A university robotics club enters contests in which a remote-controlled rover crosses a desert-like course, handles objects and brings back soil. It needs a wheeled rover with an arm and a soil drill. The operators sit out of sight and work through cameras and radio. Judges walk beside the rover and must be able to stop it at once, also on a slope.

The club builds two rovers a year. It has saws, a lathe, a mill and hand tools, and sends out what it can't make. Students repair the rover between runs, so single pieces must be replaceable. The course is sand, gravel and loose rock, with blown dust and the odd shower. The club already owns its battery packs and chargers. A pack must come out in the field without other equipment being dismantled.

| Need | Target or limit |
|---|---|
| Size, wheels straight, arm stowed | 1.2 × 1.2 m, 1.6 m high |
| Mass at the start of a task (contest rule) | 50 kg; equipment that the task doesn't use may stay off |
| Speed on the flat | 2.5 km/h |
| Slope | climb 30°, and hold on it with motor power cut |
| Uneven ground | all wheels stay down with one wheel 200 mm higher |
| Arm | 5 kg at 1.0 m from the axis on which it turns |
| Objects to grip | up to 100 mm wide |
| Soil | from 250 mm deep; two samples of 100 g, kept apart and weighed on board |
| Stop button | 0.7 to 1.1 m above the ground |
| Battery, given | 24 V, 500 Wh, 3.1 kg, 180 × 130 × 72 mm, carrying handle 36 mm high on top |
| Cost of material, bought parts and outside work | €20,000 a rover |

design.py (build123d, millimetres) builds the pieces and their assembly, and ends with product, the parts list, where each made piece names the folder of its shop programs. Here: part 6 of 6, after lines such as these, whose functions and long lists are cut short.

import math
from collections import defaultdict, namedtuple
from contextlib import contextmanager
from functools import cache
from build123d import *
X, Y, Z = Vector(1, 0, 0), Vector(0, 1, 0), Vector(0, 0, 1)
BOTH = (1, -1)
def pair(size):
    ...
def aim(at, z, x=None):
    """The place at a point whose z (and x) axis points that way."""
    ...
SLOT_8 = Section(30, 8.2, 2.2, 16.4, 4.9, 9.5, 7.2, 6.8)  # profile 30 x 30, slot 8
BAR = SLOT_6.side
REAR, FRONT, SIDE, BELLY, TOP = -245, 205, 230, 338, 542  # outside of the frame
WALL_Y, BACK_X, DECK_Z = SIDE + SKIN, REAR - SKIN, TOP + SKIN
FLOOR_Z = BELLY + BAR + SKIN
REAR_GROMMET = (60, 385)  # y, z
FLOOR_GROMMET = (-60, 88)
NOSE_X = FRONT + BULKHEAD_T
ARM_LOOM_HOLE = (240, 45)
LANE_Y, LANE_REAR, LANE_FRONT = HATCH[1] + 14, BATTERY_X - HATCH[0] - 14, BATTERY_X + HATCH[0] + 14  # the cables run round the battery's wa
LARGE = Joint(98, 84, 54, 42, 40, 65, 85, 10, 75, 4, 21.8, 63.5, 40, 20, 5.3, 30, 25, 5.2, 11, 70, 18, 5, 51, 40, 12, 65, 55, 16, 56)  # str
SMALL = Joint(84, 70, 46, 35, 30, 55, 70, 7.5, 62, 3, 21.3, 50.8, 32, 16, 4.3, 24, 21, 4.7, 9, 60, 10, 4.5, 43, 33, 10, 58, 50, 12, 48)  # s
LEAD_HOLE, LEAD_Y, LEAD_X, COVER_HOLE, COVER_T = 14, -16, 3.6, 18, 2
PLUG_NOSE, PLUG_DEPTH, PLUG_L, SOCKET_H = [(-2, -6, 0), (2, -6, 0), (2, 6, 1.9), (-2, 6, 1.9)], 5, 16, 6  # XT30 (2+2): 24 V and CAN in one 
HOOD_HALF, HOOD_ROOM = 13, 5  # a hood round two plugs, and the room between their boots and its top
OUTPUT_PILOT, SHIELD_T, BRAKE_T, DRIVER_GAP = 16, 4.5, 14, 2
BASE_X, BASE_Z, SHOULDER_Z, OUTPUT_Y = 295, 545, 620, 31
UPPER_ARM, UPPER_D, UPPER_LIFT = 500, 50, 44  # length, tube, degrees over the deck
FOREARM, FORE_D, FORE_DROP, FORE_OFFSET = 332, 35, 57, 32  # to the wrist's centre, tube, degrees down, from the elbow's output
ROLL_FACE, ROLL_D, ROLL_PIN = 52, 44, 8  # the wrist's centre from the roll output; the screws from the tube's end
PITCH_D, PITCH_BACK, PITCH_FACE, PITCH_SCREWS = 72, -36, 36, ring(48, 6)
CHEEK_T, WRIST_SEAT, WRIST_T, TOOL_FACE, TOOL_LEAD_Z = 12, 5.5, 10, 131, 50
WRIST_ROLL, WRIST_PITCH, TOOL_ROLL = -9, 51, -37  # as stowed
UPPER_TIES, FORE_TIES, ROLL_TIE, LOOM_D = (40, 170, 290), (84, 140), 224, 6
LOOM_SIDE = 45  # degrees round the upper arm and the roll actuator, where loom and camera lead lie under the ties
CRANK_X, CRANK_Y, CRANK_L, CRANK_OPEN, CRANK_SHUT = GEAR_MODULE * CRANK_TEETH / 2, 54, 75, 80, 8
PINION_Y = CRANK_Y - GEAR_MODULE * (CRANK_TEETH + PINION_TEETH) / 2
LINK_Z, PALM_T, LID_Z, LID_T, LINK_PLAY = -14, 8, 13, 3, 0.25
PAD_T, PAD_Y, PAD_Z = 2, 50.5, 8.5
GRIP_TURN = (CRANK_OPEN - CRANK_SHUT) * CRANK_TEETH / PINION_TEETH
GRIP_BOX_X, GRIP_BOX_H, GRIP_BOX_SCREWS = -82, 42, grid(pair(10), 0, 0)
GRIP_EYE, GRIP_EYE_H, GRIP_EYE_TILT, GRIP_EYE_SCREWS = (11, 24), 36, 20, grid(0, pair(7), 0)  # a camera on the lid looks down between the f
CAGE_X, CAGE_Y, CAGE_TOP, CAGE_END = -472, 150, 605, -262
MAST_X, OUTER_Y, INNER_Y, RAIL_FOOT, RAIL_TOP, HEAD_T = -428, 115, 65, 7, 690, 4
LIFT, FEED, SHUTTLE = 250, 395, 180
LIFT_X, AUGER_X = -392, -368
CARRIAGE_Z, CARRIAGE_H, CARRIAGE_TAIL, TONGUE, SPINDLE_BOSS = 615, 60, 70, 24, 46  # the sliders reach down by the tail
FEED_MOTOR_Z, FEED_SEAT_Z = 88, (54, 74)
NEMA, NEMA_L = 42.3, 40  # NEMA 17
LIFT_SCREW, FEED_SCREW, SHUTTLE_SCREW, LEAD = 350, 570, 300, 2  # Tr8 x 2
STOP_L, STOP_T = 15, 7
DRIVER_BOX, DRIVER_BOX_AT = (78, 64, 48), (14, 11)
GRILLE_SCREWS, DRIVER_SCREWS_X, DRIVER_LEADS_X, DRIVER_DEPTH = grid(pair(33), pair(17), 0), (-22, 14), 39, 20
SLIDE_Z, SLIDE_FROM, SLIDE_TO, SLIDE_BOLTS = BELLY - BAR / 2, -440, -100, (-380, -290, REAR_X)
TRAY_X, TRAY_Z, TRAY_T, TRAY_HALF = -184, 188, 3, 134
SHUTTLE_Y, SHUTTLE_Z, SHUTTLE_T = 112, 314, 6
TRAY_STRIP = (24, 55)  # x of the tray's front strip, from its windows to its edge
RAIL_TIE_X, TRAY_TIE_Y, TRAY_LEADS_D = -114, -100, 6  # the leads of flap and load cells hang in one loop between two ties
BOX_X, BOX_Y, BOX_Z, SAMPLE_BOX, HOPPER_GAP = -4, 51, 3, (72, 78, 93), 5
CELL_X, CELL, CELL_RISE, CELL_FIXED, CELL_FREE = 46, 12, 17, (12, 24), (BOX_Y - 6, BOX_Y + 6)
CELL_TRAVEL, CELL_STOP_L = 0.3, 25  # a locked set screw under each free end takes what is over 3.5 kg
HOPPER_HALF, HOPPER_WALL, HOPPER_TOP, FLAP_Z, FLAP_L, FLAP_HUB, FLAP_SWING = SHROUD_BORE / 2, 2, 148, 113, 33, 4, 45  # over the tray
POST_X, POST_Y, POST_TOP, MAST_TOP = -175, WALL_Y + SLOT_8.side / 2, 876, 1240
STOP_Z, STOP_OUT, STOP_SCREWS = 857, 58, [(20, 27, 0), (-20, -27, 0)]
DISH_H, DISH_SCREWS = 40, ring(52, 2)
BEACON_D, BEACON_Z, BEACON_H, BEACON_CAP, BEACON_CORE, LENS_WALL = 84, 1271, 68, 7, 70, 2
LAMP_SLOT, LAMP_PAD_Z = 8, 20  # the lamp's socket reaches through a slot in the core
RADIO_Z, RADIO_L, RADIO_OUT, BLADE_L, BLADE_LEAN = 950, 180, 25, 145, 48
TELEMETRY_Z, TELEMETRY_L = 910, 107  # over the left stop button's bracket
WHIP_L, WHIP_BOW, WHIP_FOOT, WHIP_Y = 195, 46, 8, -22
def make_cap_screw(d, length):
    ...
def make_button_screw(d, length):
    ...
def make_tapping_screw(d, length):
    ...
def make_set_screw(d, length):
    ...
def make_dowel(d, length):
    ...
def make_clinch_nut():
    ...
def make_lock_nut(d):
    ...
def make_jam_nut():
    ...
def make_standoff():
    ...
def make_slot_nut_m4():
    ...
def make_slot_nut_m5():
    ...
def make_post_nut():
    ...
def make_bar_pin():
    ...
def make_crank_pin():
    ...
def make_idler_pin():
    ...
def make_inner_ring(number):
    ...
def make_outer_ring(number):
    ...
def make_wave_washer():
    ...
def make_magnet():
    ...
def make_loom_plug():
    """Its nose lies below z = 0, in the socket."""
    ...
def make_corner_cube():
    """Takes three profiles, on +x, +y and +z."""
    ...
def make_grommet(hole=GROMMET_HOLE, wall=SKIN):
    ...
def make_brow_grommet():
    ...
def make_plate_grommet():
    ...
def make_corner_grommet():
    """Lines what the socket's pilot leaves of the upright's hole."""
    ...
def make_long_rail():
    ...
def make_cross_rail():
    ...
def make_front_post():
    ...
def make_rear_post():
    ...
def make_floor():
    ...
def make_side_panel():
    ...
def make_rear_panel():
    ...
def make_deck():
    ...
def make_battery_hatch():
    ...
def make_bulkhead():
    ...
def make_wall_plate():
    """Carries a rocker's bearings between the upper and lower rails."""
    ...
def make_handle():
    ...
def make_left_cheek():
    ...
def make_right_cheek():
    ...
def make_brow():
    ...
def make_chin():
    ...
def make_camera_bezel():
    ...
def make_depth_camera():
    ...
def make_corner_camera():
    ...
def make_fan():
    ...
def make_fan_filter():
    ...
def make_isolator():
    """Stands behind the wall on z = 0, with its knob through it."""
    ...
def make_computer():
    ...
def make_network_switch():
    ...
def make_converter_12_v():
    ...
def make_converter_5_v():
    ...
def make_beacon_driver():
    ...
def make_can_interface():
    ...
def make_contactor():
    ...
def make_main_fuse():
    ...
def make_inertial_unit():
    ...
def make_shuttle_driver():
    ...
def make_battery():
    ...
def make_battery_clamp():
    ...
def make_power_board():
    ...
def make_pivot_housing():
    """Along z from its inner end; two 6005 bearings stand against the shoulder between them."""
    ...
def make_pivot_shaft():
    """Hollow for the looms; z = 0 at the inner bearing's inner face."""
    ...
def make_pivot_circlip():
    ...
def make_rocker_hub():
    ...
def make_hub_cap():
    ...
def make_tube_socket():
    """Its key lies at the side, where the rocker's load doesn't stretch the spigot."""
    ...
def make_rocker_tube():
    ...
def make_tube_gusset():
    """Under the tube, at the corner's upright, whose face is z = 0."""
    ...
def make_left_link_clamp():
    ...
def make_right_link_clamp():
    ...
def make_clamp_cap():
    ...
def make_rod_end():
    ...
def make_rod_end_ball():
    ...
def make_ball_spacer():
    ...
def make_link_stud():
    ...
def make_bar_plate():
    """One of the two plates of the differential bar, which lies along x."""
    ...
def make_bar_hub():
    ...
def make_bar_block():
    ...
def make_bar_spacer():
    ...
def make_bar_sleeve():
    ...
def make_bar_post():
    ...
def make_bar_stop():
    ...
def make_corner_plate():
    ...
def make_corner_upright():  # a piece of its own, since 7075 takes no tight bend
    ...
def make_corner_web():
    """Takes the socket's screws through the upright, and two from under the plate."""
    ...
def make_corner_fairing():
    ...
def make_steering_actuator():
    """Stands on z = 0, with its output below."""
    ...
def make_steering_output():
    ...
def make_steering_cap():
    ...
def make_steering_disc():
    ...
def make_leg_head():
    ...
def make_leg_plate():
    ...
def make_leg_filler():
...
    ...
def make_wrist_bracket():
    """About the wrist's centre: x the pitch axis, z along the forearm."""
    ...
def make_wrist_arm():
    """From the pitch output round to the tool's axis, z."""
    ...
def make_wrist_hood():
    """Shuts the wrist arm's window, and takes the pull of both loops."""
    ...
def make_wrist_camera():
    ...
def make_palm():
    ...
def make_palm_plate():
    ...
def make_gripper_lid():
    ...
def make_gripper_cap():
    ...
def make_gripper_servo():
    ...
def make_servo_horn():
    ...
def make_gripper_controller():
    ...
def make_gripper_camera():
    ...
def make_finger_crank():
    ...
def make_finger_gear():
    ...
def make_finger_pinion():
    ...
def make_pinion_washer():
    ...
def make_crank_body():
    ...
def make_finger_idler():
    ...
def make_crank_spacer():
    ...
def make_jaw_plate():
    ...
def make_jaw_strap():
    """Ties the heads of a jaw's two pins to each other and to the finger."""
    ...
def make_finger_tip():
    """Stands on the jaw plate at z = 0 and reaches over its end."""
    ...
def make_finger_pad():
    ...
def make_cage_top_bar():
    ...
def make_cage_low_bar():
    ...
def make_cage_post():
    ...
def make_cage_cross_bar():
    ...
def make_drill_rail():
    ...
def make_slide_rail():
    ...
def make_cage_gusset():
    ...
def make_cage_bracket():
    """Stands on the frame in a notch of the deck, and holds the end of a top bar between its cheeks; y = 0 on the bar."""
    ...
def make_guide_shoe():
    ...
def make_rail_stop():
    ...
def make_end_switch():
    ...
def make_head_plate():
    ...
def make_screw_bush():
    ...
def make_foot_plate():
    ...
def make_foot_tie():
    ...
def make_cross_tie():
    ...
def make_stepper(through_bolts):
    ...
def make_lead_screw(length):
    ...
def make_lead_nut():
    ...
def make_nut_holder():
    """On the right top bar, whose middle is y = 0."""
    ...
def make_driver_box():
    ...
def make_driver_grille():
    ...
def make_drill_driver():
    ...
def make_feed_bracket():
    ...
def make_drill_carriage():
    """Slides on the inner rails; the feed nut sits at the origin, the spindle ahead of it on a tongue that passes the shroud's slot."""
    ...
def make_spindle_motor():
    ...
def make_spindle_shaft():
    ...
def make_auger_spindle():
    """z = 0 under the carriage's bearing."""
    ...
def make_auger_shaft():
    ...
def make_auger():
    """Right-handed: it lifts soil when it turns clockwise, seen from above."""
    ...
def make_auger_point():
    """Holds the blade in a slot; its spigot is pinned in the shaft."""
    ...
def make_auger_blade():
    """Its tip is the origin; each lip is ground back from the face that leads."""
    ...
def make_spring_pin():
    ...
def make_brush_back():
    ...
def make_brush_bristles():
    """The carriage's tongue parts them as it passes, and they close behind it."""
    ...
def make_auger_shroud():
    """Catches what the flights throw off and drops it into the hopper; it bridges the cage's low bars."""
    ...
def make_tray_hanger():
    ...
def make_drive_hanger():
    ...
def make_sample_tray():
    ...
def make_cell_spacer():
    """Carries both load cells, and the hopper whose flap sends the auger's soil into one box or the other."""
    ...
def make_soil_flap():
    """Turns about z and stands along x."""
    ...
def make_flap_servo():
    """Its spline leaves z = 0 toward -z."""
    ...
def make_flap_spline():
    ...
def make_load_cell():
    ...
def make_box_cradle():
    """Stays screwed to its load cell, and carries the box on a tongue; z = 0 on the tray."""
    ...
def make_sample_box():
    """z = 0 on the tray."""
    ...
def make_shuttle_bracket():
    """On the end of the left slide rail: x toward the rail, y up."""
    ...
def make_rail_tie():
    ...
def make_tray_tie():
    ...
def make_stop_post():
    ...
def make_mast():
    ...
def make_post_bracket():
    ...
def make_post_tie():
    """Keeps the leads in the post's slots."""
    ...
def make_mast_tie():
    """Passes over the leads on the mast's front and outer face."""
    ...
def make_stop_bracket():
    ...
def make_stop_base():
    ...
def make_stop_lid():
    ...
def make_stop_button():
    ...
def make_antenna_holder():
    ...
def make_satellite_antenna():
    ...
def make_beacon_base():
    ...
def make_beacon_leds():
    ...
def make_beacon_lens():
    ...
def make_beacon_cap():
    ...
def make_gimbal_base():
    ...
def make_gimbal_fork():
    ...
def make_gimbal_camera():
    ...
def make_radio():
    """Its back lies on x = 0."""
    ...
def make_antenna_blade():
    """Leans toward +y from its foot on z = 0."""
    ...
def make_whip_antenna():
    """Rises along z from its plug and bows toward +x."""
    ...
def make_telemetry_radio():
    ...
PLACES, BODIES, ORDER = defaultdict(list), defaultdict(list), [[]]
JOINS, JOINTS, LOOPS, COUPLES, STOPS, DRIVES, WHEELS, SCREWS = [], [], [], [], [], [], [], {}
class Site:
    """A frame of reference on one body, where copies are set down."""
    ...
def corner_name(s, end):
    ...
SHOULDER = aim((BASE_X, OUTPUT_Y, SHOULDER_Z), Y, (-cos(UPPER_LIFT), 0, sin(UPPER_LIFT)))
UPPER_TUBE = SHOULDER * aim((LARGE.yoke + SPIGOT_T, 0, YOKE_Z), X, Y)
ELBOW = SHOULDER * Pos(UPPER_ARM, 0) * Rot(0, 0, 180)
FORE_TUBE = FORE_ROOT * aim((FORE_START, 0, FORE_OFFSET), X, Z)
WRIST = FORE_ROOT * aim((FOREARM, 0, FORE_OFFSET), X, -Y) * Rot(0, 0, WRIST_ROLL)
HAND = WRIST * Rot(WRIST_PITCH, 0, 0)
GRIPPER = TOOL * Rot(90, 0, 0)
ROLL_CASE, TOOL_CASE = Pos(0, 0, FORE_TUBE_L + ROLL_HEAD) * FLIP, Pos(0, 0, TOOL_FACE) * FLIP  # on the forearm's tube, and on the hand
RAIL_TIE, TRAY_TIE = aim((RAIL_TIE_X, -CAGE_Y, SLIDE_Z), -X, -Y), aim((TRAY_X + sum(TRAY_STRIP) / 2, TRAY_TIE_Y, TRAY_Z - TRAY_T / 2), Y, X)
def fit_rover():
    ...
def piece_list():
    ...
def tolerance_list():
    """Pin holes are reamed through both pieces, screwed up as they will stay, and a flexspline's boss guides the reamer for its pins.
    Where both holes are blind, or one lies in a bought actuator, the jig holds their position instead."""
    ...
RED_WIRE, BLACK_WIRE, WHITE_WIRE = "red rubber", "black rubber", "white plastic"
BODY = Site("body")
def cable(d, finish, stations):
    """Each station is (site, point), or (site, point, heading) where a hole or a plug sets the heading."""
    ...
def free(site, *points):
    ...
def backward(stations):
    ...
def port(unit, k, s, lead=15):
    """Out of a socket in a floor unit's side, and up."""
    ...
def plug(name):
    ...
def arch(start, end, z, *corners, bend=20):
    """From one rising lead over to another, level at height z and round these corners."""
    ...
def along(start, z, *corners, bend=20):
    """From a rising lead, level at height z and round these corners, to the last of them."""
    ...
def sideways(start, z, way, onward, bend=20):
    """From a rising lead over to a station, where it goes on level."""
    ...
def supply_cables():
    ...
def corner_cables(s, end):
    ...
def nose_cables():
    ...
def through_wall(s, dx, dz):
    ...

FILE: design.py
def post_cables():
    post, mast, half = BODY.at(Pos(POST_X, -POST_Y)), BODY.at(Pos(POST_X, POST_Y)), SLOT_8.side / 2
    stop = along(plug("stop"), 514, (LANE_FRONT + 20, -LANE_Y - 30), (-40, -160)) + through_wall(-1, 2.6, 0) + free(post, (55, -24, 512), (8, -24, 528)) + [
        (post, (0, 3 - half, 580), Z), (post, (0, 3 - half, 785), Z), (post, (0, 18 - STOP_OUT, STOP_Z - 20), Z), (post, (0, 18 - STOP_OUT, STOP_Z + 3), Z),
        (post, (0, 11 - STOP_OUT, STOP_Z + 20), Z - Y * 2)]
    left_stop = along(plug("stop"), 516, (-40, 160)) + through_wall(1, 0, 3.8) + free(mast, (50, 27, 520)) + [  # joined in series with the first at their common plug
        (mast, (1, half + 3, 565), Z), (mast, (1, half + 3, 785), Z), (mast, (0, STOP_OUT - 18, STOP_Z - 20), Z), (mast, (0, STOP_OUT - 18, STOP_Z + 3), Z),
        (mast, (0, STOP_OUT - 11, STOP_Z + 20), Z + Y * 2)]
    satellite = sideways(port("Computer", 0, -1), 495, X, through_wall(-1, -2.6, 0) + free(post, (58, -10, 545), (20, 24, 570)) + [(post, (0, half - 3, 615), Z), (post, (0, half - 3, 785), Z),
                         (post, (0, 27, STOP_Z - 20), Z), (post, (0, 30, STOP_Z + 12), Z), (post, (0, 16, POST_TOP + 16), -Y), (post, (0, 0, POST_TOP + DISH_H), Z)], 15)
    beacon = sideways(port("Beacon driver", 0, 1), 490, -X, through_wall(1, 2.3, -3.1) + free(mast, (55, 24, 512)) + [(mast, (6, half + 3, 560), Z), (mast, (6, half + 3, 1140), Z),
                      (mast, (2.5, 33, MAST_TOP - 20), Z), (mast, (2.5, 33, MAST_TOP + 9), Z), (mast, (0, 19, BEACON_Z + 4), Z), (mast, (0, BEACON_CORE / 2 - 4, BEACON_Z + LAMP_PAD_Z), Y)])
    camera = sideways(port("Network switch", 2, 1), 495, X - Y, through_wall(1, -2.3, -3.1) + free(mast, (45, 30, 510)) + [(mast, (-4, half + 3, 560), Z), (mast, (-4, half + 3, 1140), Z),
                      (mast, (-2.5, 33, MAST_TOP - 20), Z), (mast, (-2.5, 33, MAST_TOP + 6), Z),
                      (mast, (0, 0, BEACON_Z + 30), Z), (mast, (0, 0, BEACON_Z + BEACON_H + BEACON_CAP), Z)], 15)
    radio = sideways(port("Network switch", 4, -1), 480, X + Y, through_wall(1, 3.7, 1.2) + free(mast, (60, 14, 552)) + [(mast, (half + 3, 8, 595), Z), (mast, (half + 3, 8, 860), Z),
                     (mast, (half + RADIO_OUT, 0, RADIO_Z), Z)], 15)
    telemetry = along(port("Computer", 3, 1, 12), 516, (LANE_REAR - 16, -LANE_Y + 30), (LANE_REAR - 16, 150), (-120, 170), bend=12) + through_wall(1, -3.7, 1.2) + free(mast, (50, 26, 530)) + [
        (mast, (-11, half + 3, 580), Z), (mast, (-11, half + 3, 690), Z), (mast, (-half - 4, half + 3, 725)), (mast, (-half - 2.5, 10, 770), Z),
        (mast, (-half - 2.5, 10, STOP_Z + 5), Z), (mast, (-half - 12, 12, TELEMETRY_Z), Z)]
    aerial = [(mast, (-half - 10, -8, TELEMETRY_Z + TELEMETRY_L), Z), (mast, (-half - 2, 8, 1100), Z), (mast, (-half - 2, 24, 1160)),
              (mast, (0, 37.5, MAST_TOP - 20), Z), (mast, (0, 37.5, MAST_TOP + 8), Z), (mast, (12, 8, MAST_TOP + 24), -Y),
              (mast, (0, WHIP_Y, MAST_TOP + 8), -Z), (mast, (0, WHIP_Y, MAST_TOP - 27 + WHIP_FOOT), -Z)]
    return [cable(4.5, BLACK_WIRE, stop), cable(4, BLACK_WIRE, left_stop), cable(4, BLACK_WIRE, satellite), cable(4, BLACK_WIRE, beacon), cable(4, WHITE_WIRE, camera), cable(4, WHITE_WIRE, radio),
            cable(3, BLACK_WIRE, telemetry), cable(2.5, BLACK_WIRE, aerial)]


def drill_cables():
    mast, carriage = Site("drill frame"), Site("drill carriage")
    (_, y), (_, width, height) = DRIVER_BOX_AT, DRIVER_BOX
    box = mast.at(Pos(LIFT_X + DRIVER_LEADS_X, -OUTER_Y, RAIL_TOP + HEAD_T + NEMA_L))

    def lead(dx, dy):
        """From the driver's terminals down through the box's floor."""
        return [(box, (dx, y + width / 2 - 2.5 - DRIVER_DEPTH, height / 2 - dy), -Y), (box, (dx, dy, 3), -Z), (box, (dx, dy, -3), -Z)]

    low, high = (-400, CAGE_Y, CAGE_TOP + 20), (MAST_X + 12, 110, RAIL_TOP + HEAD_T + 10)
    chain = [(BODY, low, X), (BODY, (-200, CAGE_Y - 8, 626), X), (BODY, (-160, CAGE_Y - 14, 656), Z), (mast, (-200, CAGE_Y - 20, 690), -X), (mast, high, -X)]  # a cable chain
    rise = along(plug("drill"), 436, (LANE_FRONT + 6, LANE_Y - 4), (-140, LANE_Y - 4)) + [
        (BODY, (REAR + 4, *REAR_GROMMET), -X), (BODY, (BACK_X - 5, *REAR_GROMMET), -X), *free(BODY, (-305, 120, 430), (-350, 174, 550), (-426, 176, 605), (-424, 160, 622))]
    head = lead(3.2, -3) + free(mast, (-345, -94, 704), (-335, -4, 716), (-372, 58, 735), (-429, 72, 714), (-436, 98, 707))
    spindle = lead(-3.2, -3) + free(mast, (-366, -102, 672)) + [(mast, (-398, -88, 610), -Z), (mast, (-402, -66, 585), Y)]  # tied at half the feed
    spindle += [(carriage, (-402, -44, 610), Z), (carriage, (-398, -42, 740), Z), (carriage, (-420, -24, 800)), (carriage, (-402, 0, 820), X),  # it follows the motor down the shroud's slot
                (carriage, (AUGER_X, 0, CARRIAGE_Z + CARRIAGE_H + 117), -Z)]
    lift = lead(-4.2, 3.4) + [(mast, (LIFT_X + NEMA / 2, 3.4 - OUTER_Y, 714), -X)]
    feed = lead(0, 4.2) + free(mast, (-360, -94, 680)) + [(mast, (-407, -94, 600), -Z), (mast, (-410, -90, 160), -Z), (mast, (-410, -62, 108)),
                                                          (mast, (MAST_X + 12, -NEMA / 2, FEED_MOTOR_Z + 8), Y)]
    trunk = (MAST_X + 18, (INNER_Y + OUTER_Y) / 2)
    sensors = lead(4.2, 3.4) + free(mast, (-342, -84, 708), (-337, 20, 704), (-378, 80, 672)) + [(mast, (*trunk, 620), -Z), (mast, (*trunk, 105), -Z)]
    spurs = []
    for seat in PLACES["End switch"][:4]:
        _, y, z = seat.position
        behind = [(mast, (MAST_X - BAR, trunk[1], z + 4))] if y > OUTER_Y else []
        spurs.append([(mast.at(seat), (10, 0, 5), X), (mast.at(seat), (22, 0, 5)), *behind, (mast, (*trunk, min(z + 26, 620)))])
    return [cable(16, "#3a3a3e plastic", chain), cable(6, BLACK_WIRE, rise + chain + backward(head)), cable(6, BLACK_WIRE, spindle), cable(3.5, BLACK_WIRE, lift),
            cable(3.5, BLACK_WIRE, feed), cable(3, BLACK_WIRE, sensors), *[cable(1.5, BLACK_WIRE, spur) for spur in spurs]]

def shuttle_cables():
    hole, shuttle = BODY.at(Pos(*FLOOR_GROMMET, FLOOR_Z)), Site("shuttle", Pos(TRAY_X, 0))

    def down(k, s, dx, dy, z):
        return arch(port("Shuttle driver", k, s), [(hole, (dx, dy, -6), Z), (hole, (dx, dy, 4), Z)], z, (LANE_REAR - 4 * k, LANE_Y + dy), bend=12)

    def under_tie(site, width):
        return [(site, ((width + TRAY_LEADS_D) / 2, 0, z), Z) for z in (-2, 6)]

    motor = down(2, 1, 2.5, 2, 448) + free(hole, (4, -14, -32)) + [(BODY, (SLIDE_TO + NEMA_L, SHUTTLE_Y - NEMA / 2, SHUTTLE_Z - 8), Y)]
    cells = down(1, 1, 0, -3, 442) + free(BODY, (-70, 50, 332), (-84, -138, 328)) + under_tie(BODY.at(RAIL_TIE), BAR) + free(BODY, (-142, -172, 306))
    cells += free(shuttle, (-6, -164, 268), (-18, -166, 212), (18, -162, 182), (54, -146, 184)) + under_tie(Site("shuttle", TRAY_TIE), TRAY_STRIP[1] - TRAY_STRIP[0]) + free(shuttle, (72, -36, 204))
    switches = down(1, -1, -2.5, 2, 454) + free(BODY, (-76, 120, 346), (-100, 178, 331))
    flap = cells + [(shuttle, (76, -2, 262)), (shuttle, (BOX_X + HOPPER_HALF + 24, 0, TRAY_Z + FLAP_Z - 6.1), Z)]
    return [cable(3.5, BLACK_WIRE, motor), cable(3.5, BLACK_WIRE, flap), *[cable(2.5, RED_WIRE, cells + [(shuttle, (CELL_X + CELL / 2, y, TRAY_Z + CELL_RISE + CELL / 2), -X)]) for y in pair(CELL_FIXED[0])],
            *[cable(1.5, BLACK_WIRE, switches + [(BODY.at(seat), (0, -30, 18)), (BODY.at(seat), (8, 0, STOP_T), -Z)]) for seat in PLACES["End switch"][4:]]]


def arm_cables():
    turntable, shoulder, elbow = BODY.at(aim((BASE_X, 0, BASE_Z), -Z, X)), Site("upper arm", SHOULDER), Site("upper arm", ELBOW)
    tube, hand, gripper = Site("forearm", FORE_TUBE), Site("hand", HAND), Site("gripper", GRIPPER)
    on_turret, on_forearm, on_wrist, on_hand = (Site(name) for name in ("turret", "forearm", "wrist", "hand"))
    socket = Site("wrist", WRIST * aim((PITCH_BACK - 18, 0, 0), -X, Y))

    def lead(sockets, s):
        """Out of a plug, straight on through its grommet."""
        return [(sockets, (s * LEAD_X, 0, PLUG_L + z), Z) for z in (0, HOOD_ROOM + COVER_T + 2)]

    def driver(site, j, s):
        return lead(site.at(Pos(0, 0, brake_z(j) + BRAKE_T + DRIVER_GAP) * DRIVER_SOCKETS), s)

    def tied(s, *heights):
        return [(tube, (s * (LOOM_D / 2 + 0.3), (FORE_D + LOOM_D) / 2 - 0.1, z), Z) for z in heights]

    def under_ties(site, d, s, *heights):
        """Straight through each tie, on one side of the other lead."""
        return [(site.at(Rot(0, 0, LOOM_SIDE)), ((d + LOOM_D) / 2 - 0.1, s * (LOOM_D / 2 + 0.3), z + dz), Z) for z in heights for dz in (-4, 8)]

    def riser(dx):
        return [(BODY, (ARM_LOOM_HOLE[0] + dx, ARM_LOOM_HOLE[1], z), Z) for z in (505, DECK_Z - 2)]

    def deck_loop(gap):
        return [*free(BODY, (264, 84 + gap, 567), (316, 122 + gap, 560)), *free(on_turret, (352, 146 + gap, 547), (386 + gap, 194 + gap, 530), (360 + gap, 200 + gap, 578))]

    def elbow_loop(gap):
        return [(shoulder, (420, -42 - gap, 92)), *free(tube, (-50, 84 + gap, 78), (-6, 100 + gap, 42), (24 + gap, 82, 4 - gap), (30 + gap, 36, 18))]

    def left_loop(gap):
        return [*free(on_forearm, (46, -40 - gap, 722 + gap), (-6, -82, 737 + gap), (-44, -110, 758 + gap), (-64 - gap, -135, 726)), *free(on_wrist, (-22, -135, 694 - gap), (46, -126, 676 - gap))]

    def right_loop(gap):
        return [*free(on_hand, (150, -84, 690 + gap), (232, -102, 702 + gap), (306 + gap, -92, 712)), *free(on_wrist, (330 + gap, -66, 760), (284, -40, 798 + gap), (200, -24, 802 + gap), (164 - gap, -22, 774))]

    roll, tool = tube.at(ROLL_CASE * ROLL_SOCKETS), hand.at(TOOL_CASE * TOOL_SOCKETS)
    upper = Site("upper arm", UPPER_TUBE)
    base = sideways(plug("arm"), 404, X, [(BODY, (NOSE_X, 14, 400), X), (BODY, (268, 16, 372), X)] + backward(driver(turntable, LARGE, -1)))
    first = (driver(turntable, LARGE, 1) + free(BODY, (288, 34, 370), (256, 46, 380), (244, 46, 420)) + riser(3.3) + deck_loop(0) + [(shoulder, (-28, -24, 178))]
             + backward(driver(shoulder, LARGE, -1)))
    second = (driver(shoulder, LARGE, 1) + free(shoulder, (28, -2, 172), (58, 12, 140), (74, 16, 94)) + under_ties(upper, UPPER_D, 1, *UPPER_TIES)
              + free(shoulder, (402, 20, 80), (434, 24, 112), (472, 24, 158)) + backward(driver(elbow, SMALL, 1)))
    third = (driver(elbow, SMALL, -1) + free(shoulder, (490, -2, 162), (452, -28, 136)) + elbow_loop(0) + free(tube, (10, 32, 54))
             + tied(1, FORE_TIES[0], FORE_TIES[1] + 4) + backward(lead(roll, 1)))
    fourth = (lead(roll, -1) + backward(tied(-1, FORE_TIES[1] - 6, FORE_TIES[1] + 4)) + free(tube, (0, 40, 112), (8, 58, 136), (18, 36, 184))
              + under_ties(tube, ROLL_D, 1, ROLL_TIE) + left_loop(0) + [(on_hand, (84, -102, 686))] + backward(lead(tool, 1)))
    fifth = lead(tool, -1) + [(hand, (-28, -62, TOOL_LEAD_Z + 18))] + right_loop(0)[1:] + [(socket, (0, 6, 20)), (socket, (4, 0, 0), -Z)]
    lid, box = LID_Z + LID_T, (GRIP_BOX_X, PINION_Y - 16)
    sixth = [(socket, (-5, 0, 0), Z), (socket, (-7, 6, 22)), *backward(right_loop(-7)[3:]), (on_hand, (290, -62, 712)), (gripper, (box[0], -24, lid + 34)),
             (gripper, (*box, lid + 22), Y)]  # this loop pays out for pitch and a half turn of the tool each way
    servo = [(gripper, (box[0] + 12, box[1], lid + 12), -Y), (gripper, (-58, -10, lid + 14)), (gripper, (-45, PINION_Y - 16.75, lid + 16), Y)]
    camera = hand.at(aim((PITCH_FACE + CHEEK_T + 17, 0, 0), X, Z))
    network = (along(port("Network switch", 2, -1), 456, (LANE_FRONT, LANE_Y + 8)) + [(BODY, (NOSE_X + 2, 36, 464), X)] + riser(-3.3) + deck_loop(7)
               + free(shoulder, (-10, 14, 160), (50, 26, 136), (72, 26, 92)) + under_ties(upper, UPPER_D, -1, *UPPER_TIES[:2]) + free(shoulder, (305, 38, 84))
               + under_ties(upper, UPPER_D, -1, UPPER_TIES[2]) + free(shoulder, (398, 27, 82), (410, 0, 108)) + elbow_loop(7)[:-1]
               + free(tube, (44, 50, 38), (52, 48, 129), (32, 26, 186)) + under_ties(tube, ROLL_D, -1, ROLL_TIE) + left_loop(7) + [(on_hand, (74, -127, 632)), (on_hand, (58, -92, 628)), (camera, (0, 14, 0), -Y)])
    onward = [(camera, (-14, 0, 0), -X), *free(on_hand, (38, -22, 700), (80, -70, 706))] + right_loop(7) + [
        (on_hand, (160, -66, 738)), *[(gripper, (GRIP_EYE[0], y, lid + GRIP_EYE_H - 6), Y) for y in (-10, GRIP_EYE[1] - 11)]]
    return [*[cable(LOOM_D, BLACK_WIRE, way) for way in (base, first, second, third, fourth, fifth)], cable(5, BLACK_WIRE, sixth), cable(3, BLACK_WIRE, servo),
            cable(5, WHITE_WIRE, network), cable(5, WHITE_WIRE, onward)]


def cable_list():
    corners = [c for s in BOTH for end in BOTH for c in corner_cables(s, end)]
    return supply_cables() + corners + nose_cables() + post_cables() + drill_cables() + shuttle_cables() + arm_cables()


if __name__ == "__main__":
    fit_rover()
    assembly = Compound(children=[
        *[place * make_long_rail() for place in PLACES["Long rail"]],  # Long rail
        *[place * make_corner_cube() for place in PLACES["Corner cube"]],  # Corner cube
        *[place * make_cross_rail() for place in PLACES["Cross rail"]],  # Cross rail
        *[place * make_floor() for place in PLACES["Floor"]],  # Floor
        *[place * make_clinch_nut() for place in PLACES["Clinch nut"]],  # Clinch nut
        *[place * make_grommet() for place in PLACES["Grommet"]],  # Grommet
        *[place * make_rear_post() for place in PLACES["Rear post"]],  # Rear post
        *[place * make_front_post() for place in PLACES["Front post"]],  # Front post
        *[place * make_bulkhead() for place in PLACES["Bulkhead"]],  # Bulkhead
        *[place * make_arm_gusset() for place in PLACES["Arm gusset"]],  # Arm gusset
        *[place * make_gear_housing(SMALL) for place in PLACES["Small gear housing"]],  # Small gear housing
        *[place * make_outer_race(SMALL) for place in PLACES["Small outer race"]],  # Small outer race
        *[place * make_inner_race(SMALL) for place in PLACES["Small inner race"]],  # Small inner race
        *[place * make_output_flange(SMALL) for place in PLACES["Small output flange"]],  # Small output flange
        *[place * make_retainer(SMALL) for place in PLACES["Small retainer"]],  # Small retainer
        *[place * make_lip_seal(SMALL) for place in PLACES["Small lip seal"]],  # Small lip seal
        *[place * make_race_washer(SMALL) for place in PLACES["Small race washer"]],  # Small race washer
        *[place * make_race_shim(SMALL) for place in PLACES["Small race shim"]],  # Small race shim
        *[place * make_flexspline(SMALL) for place in PLACES["Small flexspline"]],  # Small flexspline
        *[place * make_outer_ring(686) for place in PLACES["Outer ring 686"]],  # Outer ring 686
        *[place * make_inner_ring(686) for place in PLACES["Inner ring 686"]],  # Inner ring 686
        *[place * make_circular_spline(SMALL) for place in PLACES["Small circular spline"]],  # Small circular spline
        *[place * make_motor_housing(SMALL) for place in PLACES["Small motor housing"]],  # Small motor housing
        *[place * make_rotor_shaft(SMALL) for place in PLACES["Small rotor shaft"]],  # Small rotor shaft
        *[place * make_wave_generator(SMALL) for place in PLACES["Small wave generator"]],  # Small wave generator
        *[place * make_rotor(SMALL) for place in PLACES["Small rotor"]],  # Small rotor
        *[place * make_stator(SMALL) for place in PLACES["Small stator"]],  # Small stator
        *[place * make_outer_ring(688) for place in PLACES["Outer ring 688"]],  # Outer ring 688
        *[place * make_inner_ring(688) for place in PLACES["Inner ring 688"]],  # Inner ring 688
        *[place * make_end_shield(SMALL) for place in PLACES["Small end shield"]],  # Small end shield
        *[place * make_brake(SMALL) for place in PLACES["Small brake"]],  # Small brake
        *[place * make_brake_disc(SMALL) for place in PLACES["Small brake disc"]],  # Small brake disc
        *[place * make_encoder_magnet() for place in PLACES["Encoder magnet"]],  # Encoder magnet
        *[place * make_joint_driver() for place in PLACES["Joint driver"]],  # Joint driver
        *[place * make_loom_plug() for place in PLACES["Loom plug"]],  # Loom plug
        *[place * make_wave_washer() for place in PLACES["Wave washer"]],  # Wave washer
        *[place * make_arm_plate() for place in PLACES["Arm plate"]],  # Arm plate
        *[place * make_joint_cover(SMALL) for place in PLACES["Small joint cover"]],  # Small joint cover
        *[place * make_cover_grommet() for place in PLACES["Cover grommet"]],  # Cover grommet
        *[place * make_left_cheek() for place in PLACES["Left cheek"]],  # Left cheek
        *[place * make_corner_camera() for place in PLACES["Corner camera"]],  # Corner camera
        *[place * make_right_cheek() for place in PLACES["Right cheek"]],  # Right cheek
        *[place * make_chin() for place in PLACES["Chin"]],  # Chin
        *[place * make_brow() for place in PLACES["Brow"]],  # Brow
        *[place * make_brow_grommet() for place in PLACES["Brow grommet"]],  # Brow grommet
        *[place * make_plate_grommet() for place in PLACES["Plate grommet"]],  # Plate grommet
        *[place * make_depth_camera() for place in PLACES["Depth camera"]],  # Depth camera
        *[place * make_camera_bezel() for place in PLACES["Camera bezel"]],  # Camera bezel
        *[place * make_rear_panel() for place in PLACES["Rear panel"]],  # Rear panel
        *[place * make_fan() for place in PLACES["Fan"]],  # Fan
        *[place * make_fan_filter() for place in PLACES["Fan filter"]],  # Fan filter
        *[place * make_isolator() for place in PLACES["Isolator"]],  # Isolator
        *[place * make_bar_post() for place in PLACES["Bar post"]],  # Bar post
        *[place * make_bar_stop() for place in PLACES["Bar stop"]],  # Bar stop
        *[place * make_side_panel() for place in PLACES["Side panel"]],  # Side panel
        *[place * make_wall_plate() for place in PLACES["Wall plate"]],  # Wall plate
        *[place * make_handle() for place in PLACES["Handle"]],  # Handle
        *[place * make_computer() for place in PLACES["Computer"]],  # Computer
        *[place * make_network_switch() for place in PLACES["Network switch"]],  # Network switch
        *[place * make_converter_12_v() for place in PLACES["Converter 12 V"]],  # Converter 12 V
        *[place * make_converter_5_v() for place in PLACES["Converter 5 V"]],  # Converter 5 V
        *[place * make_beacon_driver() for place in PLACES["Beacon driver"]],  # Beacon driver
        *[place * make_can_interface() for place in PLACES["CAN interface"]],  # CAN interface
        *[place * make_contactor() for place in PLACES["Contactor"]],  # Contactor
        *[place * make_main_fuse() for place in PLACES["Main fuse"]],  # Main fuse
        *[place * make_inertial_unit() for place in PLACES["Inertial unit"]],  # Inertial unit
        *[place * make_shuttle_driver() for place in PLACES["Shuttle driver"]],  # Shuttle driver
        *[place * make_standoff() for place in PLACES["Standoff"]],  # Standoff
        *[place * make_power_board() for place in PLACES["Power board"]],  # Power board
        *[place * make_battery() for place in PLACES["Battery"]],  # Battery
        *[place * make_battery_clamp() for place in PLACES["Battery clamp"]],  # Battery clamp
        *[place * make_pivot_housing() for place in PLACES["Pivot housing"]],  # Pivot housing
        *[place * make_outer_ring(6005) for place in PLACES["Outer ring 6005"]],  # Outer ring 6005
        *[place * make_inner_ring(6005) for place in PLACES["Inner ring 6005"]],  # Inner ring 6005
        *[place * make_pivot_shaft() for place in PLACES["Pivot shaft"]],  # Pivot shaft
        *[place * make_pivot_circlip() for place in PLACES["Pivot circlip"]],  # Pivot circlip
        *[place * make_rocker_hub() for place in PLACES["Rocker hub"]],  # Rocker hub
        *[place * make_hub_cap() for place in PLACES["Hub cap"]],  # Hub cap
        *[place * make_tube_socket() for place in PLACES["Tube socket"]],  # Tube socket
        *[place * make_rocker_tube() for place in PLACES["Rocker tube"]],  # Rocker tube
        *[place * make_corner_upright() for place in PLACES["Corner upright"]],  # Corner upright
        *[place * make_corner_grommet() for place in PLACES["Corner grommet"]],  # Corner grommet
        *[place * make_corner_plate() for place in PLACES["Corner plate"]],  # Corner plate
        *[place * make_corner_web() for place in PLACES["Corner web"]],  # Corner web
        *[place * make_tube_gusset() for place in PLACES["Tube gusset"]],  # Tube gusset
        *[place * make_corner_fairing() for place in PLACES["Corner fairing"]],  # Corner fairing
        *[place * make_steering_actuator() for place in PLACES["Steering actuator"]],  # Steering actuator
        *[place * make_steering_output() for place in PLACES["Steering output"]],  # Steering output
        *[place * make_steering_cap() for place in PLACES["Steering cap"]],  # Steering cap
        *[place * make_steering_disc() for place in PLACES["Steering disc"]],  # Steering disc
        *[place * make_leg_head() for place in PLACES["Leg head"]],  # Leg head
        *[place * make_leg_plate() for place in PLACES["Leg plate"]],  # Leg plate
        *[place * make_leg_filler() for place in PLACES["Leg filler"]],  # Leg filler
        *[place * make_motor_bracket() for place in PLACES["Motor bracket"]],  # Motor bracket
        *[place * make_wheel_actuator() for place in PLACES["Wheel actuator"]],  # Wheel actuator
        *[place * make_wheel_output() for place in PLACES["Wheel output"]],  # Wheel output
        *[place * make_motor_cover() for place in PLACES["Motor cover"]],  # Motor cover
        *[place * make_rim() for place in PLACES["Rim"]],  # Rim
        *[place * make_tyre() for place in PLACES["Tyre"]],  # Tyre
        *[place * make_tyre_wall() for place in PLACES["Tyre wall"]],  # Tyre wall
        *[place * make_wheel_disc() for place in PLACES["Wheel disc"]],  # Wheel disc
        *[place * make_wheel_cap() for place in PLACES["Wheel cap"]],  # Wheel cap
        *[place * make_left_link_clamp() for place in PLACES["Left link clamp"]],  # Left link clamp
        *[place * make_clamp_cap() for place in PLACES["Clamp cap"]],  # Clamp cap
        *[place * make_right_link_clamp() for place in PLACES["Right link clamp"]],  # Right link clamp
        *[place * make_rod_end() for place in PLACES["Rod end"]],  # Rod end
        *[place * make_rod_end_ball() for place in PLACES["Rod end ball"]],  # Rod end ball
        *[place * make_link_stud() for place in PLACES["Link stud"]],  # Link stud
        *[place * make_jam_nut() for place in PLACES["Jam nut"]],  # Jam nut
        *[place * make_ball_spacer() for place in PLACES["Ball spacer"]],  # Ball spacer
        *[place * make_bar_hub() for place in PLACES["Bar hub"]],  # Bar hub
        *[place * make_outer_ring(6001) for place in PLACES["Outer ring 6001"]],  # Outer ring 6001
        *[place * make_inner_ring(6001) for place in PLACES["Inner ring 6001"]],  # Inner ring 6001
        *[place * make_bar_sleeve() for place in PLACES["Bar sleeve"]],  # Bar sleeve
        *[place * make_bar_plate() for place in PLACES["Bar plate"]],  # Bar plate
        *[place * make_bar_block() for place in PLACES["Bar block"]],  # Bar block
        *[place * make_bar_spacer() for place in PLACES["Bar spacer"]],  # Bar spacer
        *[place * make_bar_pin() for place in PLACES["Bar pin"]],  # Bar pin
        *[place * make_cage_bracket() for place in PLACES["Cage bracket"]],  # Cage bracket
        *[place * make_deck() for place in PLACES["Deck"]],  # Deck
        *[place * make_battery_hatch() for place in PLACES["Battery hatch"]],  # Battery hatch
        *[place * make_cage_cross_bar() for place in PLACES["Cage cross bar"]],  # Cage cross bar
        *[place * make_cage_low_bar() for place in PLACES["Cage low bar"]],  # Cage low bar
        *[place * make_cage_top_bar() for place in PLACES["Cage top bar"]],  # Cage top bar
        *[place * make_cage_post() for place in PLACES["Cage post"]],  # Cage post
        *[place * make_cage_gusset() for place in PLACES["Cage gusset"]],  # Cage gusset
        *[place * make_guide_shoe() for place in PLACES["Guide shoe"]],  # Guide shoe
        *[place * make_slide_rail() for place in PLACES["Slide rail"]],  # Slide rail
        *[place * make_nut_holder() for place in PLACES["Nut holder"]],  # Nut holder
        *[place * make_lead_nut() for place in PLACES["Lift nut"]],  # Lift nut
        *[place * make_drill_rail() for place in PLACES["Drill rail"]],  # Drill rail
        *[place * make_feed_bracket() for place in PLACES["Feed bracket"]],  # Feed bracket
        *[place * make_stepper(True) for place in PLACES["Feed motor"]],  # Feed motor
        *[place * make_lead_screw(FEED_SCREW) for place in PLACES["Feed screw"]],  # Feed screw
        *[place * make_rail_stop() for place in PLACES["Rail stop"]],  # Rail stop
        *[place * make_end_switch() for place in PLACES["End switch"]],  # End switch
        *[place * make_drill_carriage() for place in PLACES["Drill carriage"]],  # Drill carriage
        *[place * make_lead_nut() for place in PLACES["Feed nut"]],  # Feed nut
        *[place * make_spindle_motor() for place in PLACES["Spindle motor"]],  # Spindle motor
        *[place * make_spindle_shaft() for place in PLACES["Spindle shaft"]],  # Spindle shaft
        *[place * make_outer_ring(6003) for place in PLACES["Outer ring 6003"]],  # Outer ring 6003
        *[place * make_inner_ring(6003) for place in PLACES["Inner ring 6003"]],  # Inner ring 6003
        *[place * make_auger_spindle() for place in PLACES["Auger spindle"]],  # Auger spindle
        *[place * make_auger_shaft() for place in PLACES["Auger shaft"]],  # Auger shaft
        *[place * make_auger() for place in PLACES["Auger"]],  # Auger
        *[place * make_auger_point() for place in PLACES["Auger point"]],  # Auger point
        *[place * make_auger_blade() for place in PLACES["Auger blade"]],  # Auger blade
        *[place * make_auger_shroud() for place in PLACES["Auger shroud"]],  # Auger shroud
        *[place * make_brush_back() for place in PLACES["Brush back"]],  # Brush back
        *[place * make_brush_bristles() for place in PLACES["Brush bristles"]],  # Brush bristles
        *[place * make_spring_pin() for place in PLACES["Spring pin"]],  # Spring pin
        *[place * make_head_plate() for place in PLACES["Head plate"]],  # Head plate
        *[place * make_screw_bush() for place in PLACES["Screw bush"]],  # Screw bush
        *[place * make_stepper(True) for place in PLACES["Lift motor"]],  # Lift motor
        *[place * make_lead_screw(LIFT_SCREW) for place in PLACES["Lift screw"]],  # Lift screw
        *[place * make_driver_box() for place in PLACES["Driver box"]],  # Driver box
        *[place * make_drill_driver() for place in PLACES["Drill driver"]],  # Drill driver
        *[place * make_driver_grille() for place in PLACES["Driver grille"]],  # Driver grille
        *[place * make_foot_plate() for place in PLACES["Foot plate"]],  # Foot plate
        *[place * make_foot_tie() for place in PLACES["Foot tie"]],  # Foot tie
        *[place * make_cross_tie() for place in PLACES["Cross tie"]],  # Cross tie
        *[place * make_sample_tray() for place in PLACES["Sample tray"]],  # Sample tray
        *[place * make_tray_hanger() for place in PLACES["Tray hanger"]],  # Tray hanger
        *[place * make_drive_hanger() for place in PLACES["Drive hanger"]],  # Drive hanger
        *[place * make_lead_nut() for place in PLACES["Shuttle nut"]],  # Shuttle nut
        *[place * make_cell_spacer() for place in PLACES["Cell spacer"]],  # Cell spacer
        *[place * make_soil_flap() for place in PLACES["Soil flap"]],  # Soil flap
        *[place * make_flap_servo() for place in PLACES["Flap servo"]],  # Flap servo
        *[place * make_flap_spline() for place in PLACES["Flap spline"]],  # Flap spline
        *[place * make_load_cell() for place in PLACES["Load cell"]],  # Load cell
        *[place * make_sample_box() for place in PLACES["Sample box"]],  # Sample box
        *[place * make_box_cradle() for place in PLACES["Box cradle"]],  # Box cradle
        *[place * make_magnet() for place in PLACES["Magnet"]],  # Magnet
        *[place * make_shuttle_bracket() for place in PLACES["Shuttle bracket"]],  # Shuttle bracket
        *[place * make_stepper(False) for place in PLACES["Shuttle motor"]],  # Shuttle motor
        *[place * make_lead_screw(SHUTTLE_SCREW) for place in PLACES["Shuttle screw"]],  # Shuttle screw
        *[place * make_stop_post() for place in PLACES["Stop post"]],  # Stop post
        *[place * make_post_bracket() for place in PLACES["Post bracket"]],  # Post bracket
        *[place * make_post_tie() for place in PLACES["Post tie"]],  # Post tie
        *[place * make_mast_tie() for place in PLACES["Mast tie"]],  # Mast tie
        *[place * make_stop_bracket() for place in PLACES["Stop bracket"]],  # Stop bracket
        *[place * make_stop_base() for place in PLACES["Stop base"]],  # Stop base
        *[place * make_stop_lid() for place in PLACES["Stop lid"]],  # Stop lid
        *[place * make_stop_button() for place in PLACES["Stop button"]],  # Stop button
        *[place * make_antenna_holder() for place in PLACES["Antenna holder"]],  # Antenna holder
        *[place * make_satellite_antenna() for place in PLACES["Satellite antenna"]],  # Satellite antenna
        *[place * make_mast() for place in PLACES["Mast"]],  # Mast
        *[place * make_antenna_blade() for place in PLACES["Antenna blade"]],  # Antenna blade
        *[place * make_radio() for place in PLACES["Radio"]],  # Radio
        *[place * make_telemetry_radio() for place in PLACES["Telemetry radio"]],  # Telemetry radio
        *[place * make_beacon_base() for place in PLACES["Beacon base"]],  # Beacon base
        *[place * make_whip_antenna() for place in PLACES["Whip antenna"]],  # Whip antenna
        *[place * make_beacon_leds() for place in PLACES["Beacon lamp"]],  # Beacon lamp
        *[place * make_beacon_lens() for place in PLACES["Beacon lens"]],  # Beacon lens
        *[place * make_beacon_cap() for place in PLACES["Beacon cap"]],  # Beacon cap
        *[place * make_gimbal_base() for place in PLACES["Gimbal base"]],  # Gimbal base
        *[place * make_gimbal_fork() for place in PLACES["Gimbal fork"]],  # Gimbal fork
        *[place * make_gimbal_camera() for place in PLACES["Gimbal camera"]],  # Gimbal camera
        *[place * make_shoulder_stand() for place in PLACES["Shoulder stand"]],  # Shoulder stand
        *[place * make_gear_housing(LARGE) for place in PLACES["Large gear housing"]],  # Large gear housing
        *[place * make_outer_race(LARGE) for place in PLACES["Large outer race"]],  # Large outer race
        *[place * make_inner_race(LARGE) for place in PLACES["Large inner race"]],  # Large inner race
        *[place * make_output_flange(LARGE) for place in PLACES["Large output flange"]],  # Large output flange
        *[place * make_retainer(LARGE) for place in PLACES["Large retainer"]],  # Large retainer
        *[place * make_lip_seal(LARGE) for place in PLACES["Large lip seal"]],  # Large lip seal
        *[place * make_race_washer(LARGE) for place in PLACES["Large race washer"]],  # Large race washer
        *[place * make_race_shim(LARGE) for place in PLACES["Large race shim"]],  # Large race shim
        *[place * make_flexspline(LARGE) for place in PLACES["Large flexspline"]],  # Large flexspline
        *[place * make_circular_spline(LARGE) for place in PLACES["Large circular spline"]],  # Large circular spline
        *[place * make_motor_housing(LARGE) for place in PLACES["Large motor housing"]],  # Large motor housing
        *[place * make_rotor_shaft(LARGE) for place in PLACES["Large rotor shaft"]],  # Large rotor shaft
        *[place * make_wave_generator(LARGE) for place in PLACES["Large wave generator"]],  # Large wave generator
        *[place * make_rotor(LARGE) for place in PLACES["Large rotor"]],  # Large rotor
        *[place * make_stator(LARGE) for place in PLACES["Large stator"]],  # Large stator
        *[place * make_end_shield(LARGE) for place in PLACES["Large end shield"]],  # Large end shield
        *[place * make_brake(LARGE) for place in PLACES["Large brake"]],  # Large brake
        *[place * make_brake_disc(LARGE) for place in PLACES["Large brake disc"]],  # Large brake disc
        *[place * make_front_plate(LARGE) for place in PLACES["Large front plate"]],  # Large front plate
        *[place * make_yoke(LARGE) for place in PLACES["Large yoke"]],  # Large yoke
        *[place * make_dowel(6, 12) for place in PLACES["Dowel"]],  # Dowel
        *[place * make_dowel(3, 6) for place in PLACES["Dowel 3x6"]],  # Dowel 3x6
        *[place * make_dowel(4, 10) for place in PLACES["Dowel 4x10"]],  # Dowel 4x10
        *[place * make_cup_pin(SMALL) for place in PLACES["Cup pin 3x12"]],  # Cup pin 3x12
        *[place * make_cup_pin(LARGE) for place in PLACES["Cup pin 4x16"]],  # Cup pin 4x16
        *[place * make_back_plate(LARGE) for place in PLACES["Large back plate"]],  # Large back plate
        *[place * make_joint_cover(LARGE) for place in PLACES["Large joint cover"]],  # Large joint cover
        *[place * make_arm_spigot() for place in PLACES["Arm spigot"]],  # Arm spigot

        *[place * make_upper_arm_tube() for place in PLACES["Upper arm tube"]],  # Upper arm tube
        *[place * make_upper_arm_collar() for place in PLACES["Upper arm collar"]],  # Upper arm collar
        *[place * make_front_plate(SMALL) for place in PLACES["Small front plate"]],  # Small front plate
        *[place * make_yoke(SMALL) for place in PLACES["Small yoke"]],  # Small yoke
        *[place * make_back_plate(SMALL) for place in PLACES["Small back plate"]],  # Small back plate
        *[place * make_upper_arm_tie() for place in PLACES["Upper arm tie"]],  # Upper arm tie
        *[place * make_forearm_root() for place in PLACES["Forearm root"]],  # Forearm root
        *[place * make_forearm_collar() for place in PLACES["Forearm collar"]],  # Forearm collar
        *[place * make_forearm_tube() for place in PLACES["Forearm tube"]],  # Forearm tube
        *[place * make_forearm_tie() for place in PLACES["Forearm tie"]],  # Forearm tie
        *[place * make_roll_tie() for place in PLACES["Roll tie"]],  # Roll tie
        *[place * make_rail_tie() for place in PLACES["Rail tie"]],  # Rail tie
        *[place * make_tray_tie() for place in PLACES["Tray tie"]],  # Tray tie
        *[place * make_roll_actuator() for place in PLACES["Roll actuator"]],  # Roll actuator
        *[place * make_wrist_output() for place in PLACES["Roll output"]],  # Roll output
        *[place * make_wrist_bracket() for place in PLACES["Wrist bracket"]],  # Wrist bracket
        *[place * make_pitch_actuator() for place in PLACES["Pitch actuator"]],  # Pitch actuator
        *[place * make_wrist_output() for place in PLACES["Pitch output"]],  # Pitch output
        *[place * make_pitch_socket() for place in PLACES["Pitch socket"]],  # Pitch socket
        *[place * make_wrist_arm() for place in PLACES["Wrist arm"]],  # Wrist arm
        *[place * make_wrist_camera() for place in PLACES["Wrist camera"]],  # Wrist camera
        *[place * make_wrist_hood() for place in PLACES["Wrist hood"]],  # Wrist hood
        *[place * make_gripper_camera() for place in PLACES["Gripper camera"]],  # Gripper camera
        *[place * make_tool_actuator() for place in PLACES["Tool actuator"]],  # Tool actuator
        *[place * make_tool_output() for place in PLACES["Tool output"]],  # Tool output
        *[place * make_palm() for place in PLACES["Palm"]],  # Palm
        *[place * make_palm_plate() for place in PLACES["Palm plate"]],  # Palm plate
        *[place * make_crank_body() for place in PLACES["Crank body"]],  # Crank body
        *[place * make_finger_crank() for place in PLACES["Finger crank"]],  # Finger crank
        *[place * make_finger_gear() for place in PLACES["Finger gear"]],  # Finger gear
        *[place * make_finger_idler() for place in PLACES["Finger idler"]],  # Finger idler
        *[place * make_idler_pin() for place in PLACES["Idler pin"]],  # Idler pin
        *[place * make_jaw_plate() for place in PLACES["Jaw plate"]],  # Jaw plate
        *[place * make_jaw_strap() for place in PLACES["Jaw strap"]],  # Jaw strap
        *[place * make_crank_spacer() for place in PLACES["Crank spacer"]],  # Crank spacer
        *[place * make_crank_pin() for place in PLACES["Crank pin"]],  # Crank pin
        *[place * make_finger_tip() for place in PLACES["Finger tip"]],  # Finger tip
        *[place * make_finger_pad() for place in PLACES["Finger pad"]],  # Finger pad
        *[place * make_gripper_lid() for place in PLACES["Gripper lid"]],  # Gripper lid
        *[place * make_gripper_servo() for place in PLACES["Gripper servo"]],  # Gripper servo
        *[place * make_servo_horn() for place in PLACES["Servo horn"]],  # Servo horn
        *[place * make_finger_pinion() for place in PLACES["Finger pinion"]],  # Finger pinion
        *[place * make_pinion_washer() for place in PLACES["Pinion washer"]],  # Pinion washer
        *[place * make_gripper_controller() for place in PLACES["Gripper controller"]],  # Gripper controller
        *[place * make_gripper_cap() for place in PLACES["Gripper cap"]],  # Gripper cap
        *[place * make_shoulder_dome() for place in PLACES["Shoulder dome"]],  # Shoulder dome
        *[place * make_dome_bracket() for place in PLACES["Dome bracket"]],  # Dome bracket
        *[place * make_lock_nut(4) for place in PLACES["Lock nut M4"]],  # Lock nut M4
        *[place * make_lock_nut(5) for place in PLACES["Lock nut M5"]],  # Lock nut M5
        *[place * make_lock_nut(8) for place in PLACES["Lock nut M8"]],  # Lock nut M8
        *[place * make_lock_nut(10) for place in PLACES["Lock nut M10"]],  # Lock nut M10
        *[place * make_post_nut() for place in PLACES["Post nut"]],  # Post nut
        *[place * make_set_screw(3, 6) for place in PLACES["Set screw M3x6"]],  # Set screw M3x6
        *[place * make_set_screw(4, 8) for place in PLACES["Set screw M4x8"]],  # Set screw M4x8
        *[place * make_set_screw(4, CELL_STOP_L) for place in PLACES["Set screw M4x25"]],  # Set screw M4x25
        *[place * make_slot_nut_m4() for place in PLACES["Slot nut M4"]],  # Slot nut M4
        *[place * make_slot_nut_m5() for place in PLACES["Slot nut M5"]],  # Slot nut M5
        *[place * make_button_screw(3, 6) for place in PLACES["Button screw M3x6"]],  # Button screw M3x6
        *[place * make_button_screw(3, 8) for place in PLACES["Button screw M3x8"]],  # Button screw M3x8
        *[place * make_button_screw(3, 10) for place in PLACES["Button screw M3x10"]],  # Button screw M3x10
        *[place * make_button_screw(3, 22) for place in PLACES["Button screw M3x22"]],  # Button screw M3x22
        *[place * make_button_screw(4, 6) for place in PLACES["Button screw M4x6"]],  # Button screw M4x6
        *[place * make_button_screw(4, 8) for place in PLACES["Button screw M4x8"]],  # Button screw M4x8
        *[place * make_button_screw(4, 10) for place in PLACES["Button screw M4x10"]],  # Button screw M4x10
        *[place * make_button_screw(4, 12) for place in PLACES["Button screw M4x12"]],  # Button screw M4x12
        *[place * make_button_screw(4, 16) for place in PLACES["Button screw M4x16"]],  # Button screw M4x16
        *[place * make_button_screw(4, 35) for place in PLACES["Button screw M4x35"]],  # Button screw M4x35
        *[place * make_button_screw(5, 12) for place in PLACES["Button screw M5x12"]],  # Button screw M5x12
        *[place * make_button_screw(5, 16) for place in PLACES["Button screw M5x16"]],  # Button screw M5x16
        *[place * make_button_screw(5, 20) for place in PLACES["Button screw M5x20"]],  # Button screw M5x20
        *[place * make_button_screw(5, 25) for place in PLACES["Button screw M5x25"]],  # Button screw M5x25
        *[place * make_button_screw(5, 35) for place in PLACES["Button screw M5x35"]],  # Button screw M5x35
        *[place * make_cap_screw(2.5, 10) for place in PLACES["Cap screw M2.5x10"]],  # Cap screw M2.5x10
        *[place * make_cap_screw(3, 8) for place in PLACES["Cap screw M3x8"]],  # Cap screw M3x8
        *[place * make_cap_screw(3, 10) for place in PLACES["Cap screw M3x10"]],  # Cap screw M3x10
        *[place * make_cap_screw(3, 12) for place in PLACES["Cap screw M3x12"]],  # Cap screw M3x12
        *[place * make_cap_screw(3, 16) for place in PLACES["Cap screw M3x16"]],  # Cap screw M3x16
        *[place * make_cap_screw(3, 20) for place in PLACES["Cap screw M3x20"]],  # Cap screw M3x20
        *[place * make_cap_screw(3, 40) for place in PLACES["Cap screw M3x40"]],  # Cap screw M3x40
        *[place * make_cap_screw(3, 50) for place in PLACES["Cap screw M3x50"]],  # Cap screw M3x50
        *[place * make_cap_screw(4, 12) for place in PLACES["Cap screw M4x12"]],  # Cap screw M4x12
        *[place * make_cap_screw(4, 16) for place in PLACES["Cap screw M4x16"]],  # Cap screw M4x16
        *[place * make_cap_screw(4, 20) for place in PLACES["Cap screw M4x20"]],  # Cap screw M4x20
        *[place * make_cap_screw(4, 25) for place in PLACES["Cap screw M4x25"]],  # Cap screw M4x25
        *[place * make_cap_screw(4, 30) for place in PLACES["Cap screw M4x30"]],  # Cap screw M4x30
        *[place * make_cap_screw(4, 35) for place in PLACES["Cap screw M4x35"]],  # Cap screw M4x35
        *[place * make_cap_screw(4, 45) for place in PLACES["Cap screw M4x45"]],  # Cap screw M4x45
        *[place * make_cap_screw(4, 55) for place in PLACES["Cap screw M4x55"]],  # Cap screw M4x55
        *[place * make_cap_screw(5, 12) for place in PLACES["Cap screw M5x12"]],  # Cap screw M5x12
        *[place * make_cap_screw(5, 16) for place in PLACES["Cap screw M5x16"]],  # Cap screw M5x16
        *[place * make_cap_screw(5, 18) for place in PLACES["Cap screw M5x18"]],  # Cap screw M5x18
        *[place * make_cap_screw(5, 20) for place in PLACES["Cap screw M5x20"]],  # Cap screw M5x20
        *[place * make_cap_screw(5, 40) for place in PLACES["Cap screw M5x40"]],  # Cap screw M5x40
        *[place * make_cap_screw(5, 50) for place in PLACES["Cap screw M5x50"]],  # Cap screw M5x50
        *[place * make_cap_screw(5, 75) for place in PLACES["Cap screw M5x75"]],  # Cap screw M5x75
        *[place * make_cap_screw(8, 40) for place in PLACES["Cap screw M8x40"]],  # Cap screw M8x40
        *[place * make_cap_screw(8, 45) for place in PLACES["Cap screw M8x45"]],  # Cap screw M8x45
        *[place * make_tapping_screw(2.2, 6.5) for place in PLACES["Tapping screw 2.2x6.5"]],  # Tapping screw 2.2x6.5
        *[place * make_tapping_screw(2.9, 9.5) for place in PLACES["Tapping screw 2.9x9.5"]],  # Tapping screw 2.9x9.5
        *[place * make_tapping_screw(2.9, 13) for place in PLACES["Tapping screw 2.9x13"]],  # Tapping screw 2.9x13
        *[place * make_tapping_screw(3.5, 13) for place in PLACES["Tapping screw 3.5x13"]],  # Tapping screw 3.5x13
        *[place * make_tapping_screw(3.5, 19) for place in PLACES["Tapping screw 3.5x19"]],  # Tapping screw 3.5x19
    ])
    product = {
        "name": "Contest rover with arm and soil drill",
        "yearly": 2,
        "pieces": piece_list(),
        "bodies": BODIES,
        "joins": JOINS,
        "tolerances": tolerance_list(),
        "joints": JOINTS,
        "loops": LOOPS,
        "couples": COUPLES,
        "stops": STOPS,
        "bends": [[f"Brush bristles-{k}", "Drill carriage-1"] for k in (1, 2)],
        "drives": DRIVES,
        "rolls": {"along": [1, 0, 0], "wheels": WHEELS},
        "digs": ["Auger-1", "Auger point-1", "Auger blade-1", "Auger shaft-1", *[f"Spring pin-{k + 1}" for k, pin in enumerate(PLACES["Spring pin"]) if pin.position.Z < FEED]],
        "tools": [{"on": "Palm-1", "at": Site("gripper", GRIPPER).point((0, CRANK_Y + CRANK_L + PAD_Y, 0)), "payload_kg": 5}],
        # Battery rail, 24 V, 60 A: pack, main fuse, isolator on the rear wall, and bolted terminals on the power board.
        # Motor rail, 24 V, 50 A: from the battery rail through the contactor, whose coil runs through a 2 A fuse and both stop buttons' NC contacts in series; without it the
        #   brakes of wheels and arm close, and a suppressor diode clamps what the motors feed back until they stand.
        #   Four corner outlets, 15 A each: one loom with the drive CAN bus through pivot and tube to a steering actuator, and on in the loop to its wheel actuator and brake.
        #   Arm outlet, 15 A: one loom with the arm CAN bus from driver to driver (base, shoulder, elbow; each feeds its motor, brake and encoder, which counts turns
        #   on its own cell while the rail is dead), then to the forearm roll, tool roll and pitch actuators and the gripper controller, which drives the servo;
        #   drivers and roll actuators each take the loom that comes and the one that goes on in two keyed plugs.
        #   Drill outlet, 15 A: a loom of 2 x 1.5 mm2 and CAN through the cable chain to the drill driver (two steppers, spindle motor, four end switches).
        #   Shuttle outlet, 3 A: to the shuttle driver (stepper, flap servo, two load cells, two end switches).
        # Logic rail, 24 V, 10 A: from the battery rail to both converters and the stop circuit; a lamp on the board shows the service crew that the coil is live.
        #   12 V, 10 A: computer, two fans and the PoE switch, which gives radio, mast camera, wrist camera and, through that, the gripper camera 16 of its 30 W.
        #   5 V, 3 A: beacon driver, and through it the beacon, whose colour the computer sets.
        #   On the computer's USB: CAN interface, beacon driver, telemetry radio, inertial unit, satellite receiver, depth camera and both corner cameras.
        "cables": cable_list(),
        "order": ORDER[0],
        "show": [
            {"move": {"lift": LIFT, "shoulder": 45, "camera pan": 60, "camera tilt": -20}, "seconds": 0.8},
            {"move": {"roll": 500, "shoulder": 75, "elbow": 50, "wrist pitch": -WRIST_PITCH}, "seconds": 1},
            {"move": {"base": 165, "elbow": 71, "wrist roll": 60, "camera pan": 0, **{f"{corner_name(s, end)} steering": -end * 45 for s in BOTH for end in BOTH}}, "seconds": 1},
            {"move": {"shoulder": -38, "wrist roll": -WRIST_ROLL, "tool roll": 127, "lift": 0, "camera tilt": 20}, "seconds": 0.9},
            {"move": {"grip": GRIP_TURN, "feed": FEED, "auger": 1440}, "seconds": 0.9},
            {"move": {"shoulder": 25, "elbow": 120, "feed": 0, "lift": LIFT}, "seconds": 0.8},
            {"move": {"shuttle": SHUTTLE, "soil flap": FLAP_SWING, "wrist pitch": -10, "wrist roll": 90}, "seconds": 0.6},
            {"move": {"auger": 540, "camera pan": -90}, "seconds": 0.5}],
        "spec": {"size": [1090, 1020, 1432], "volts": 24, "grams": 49000},
    }
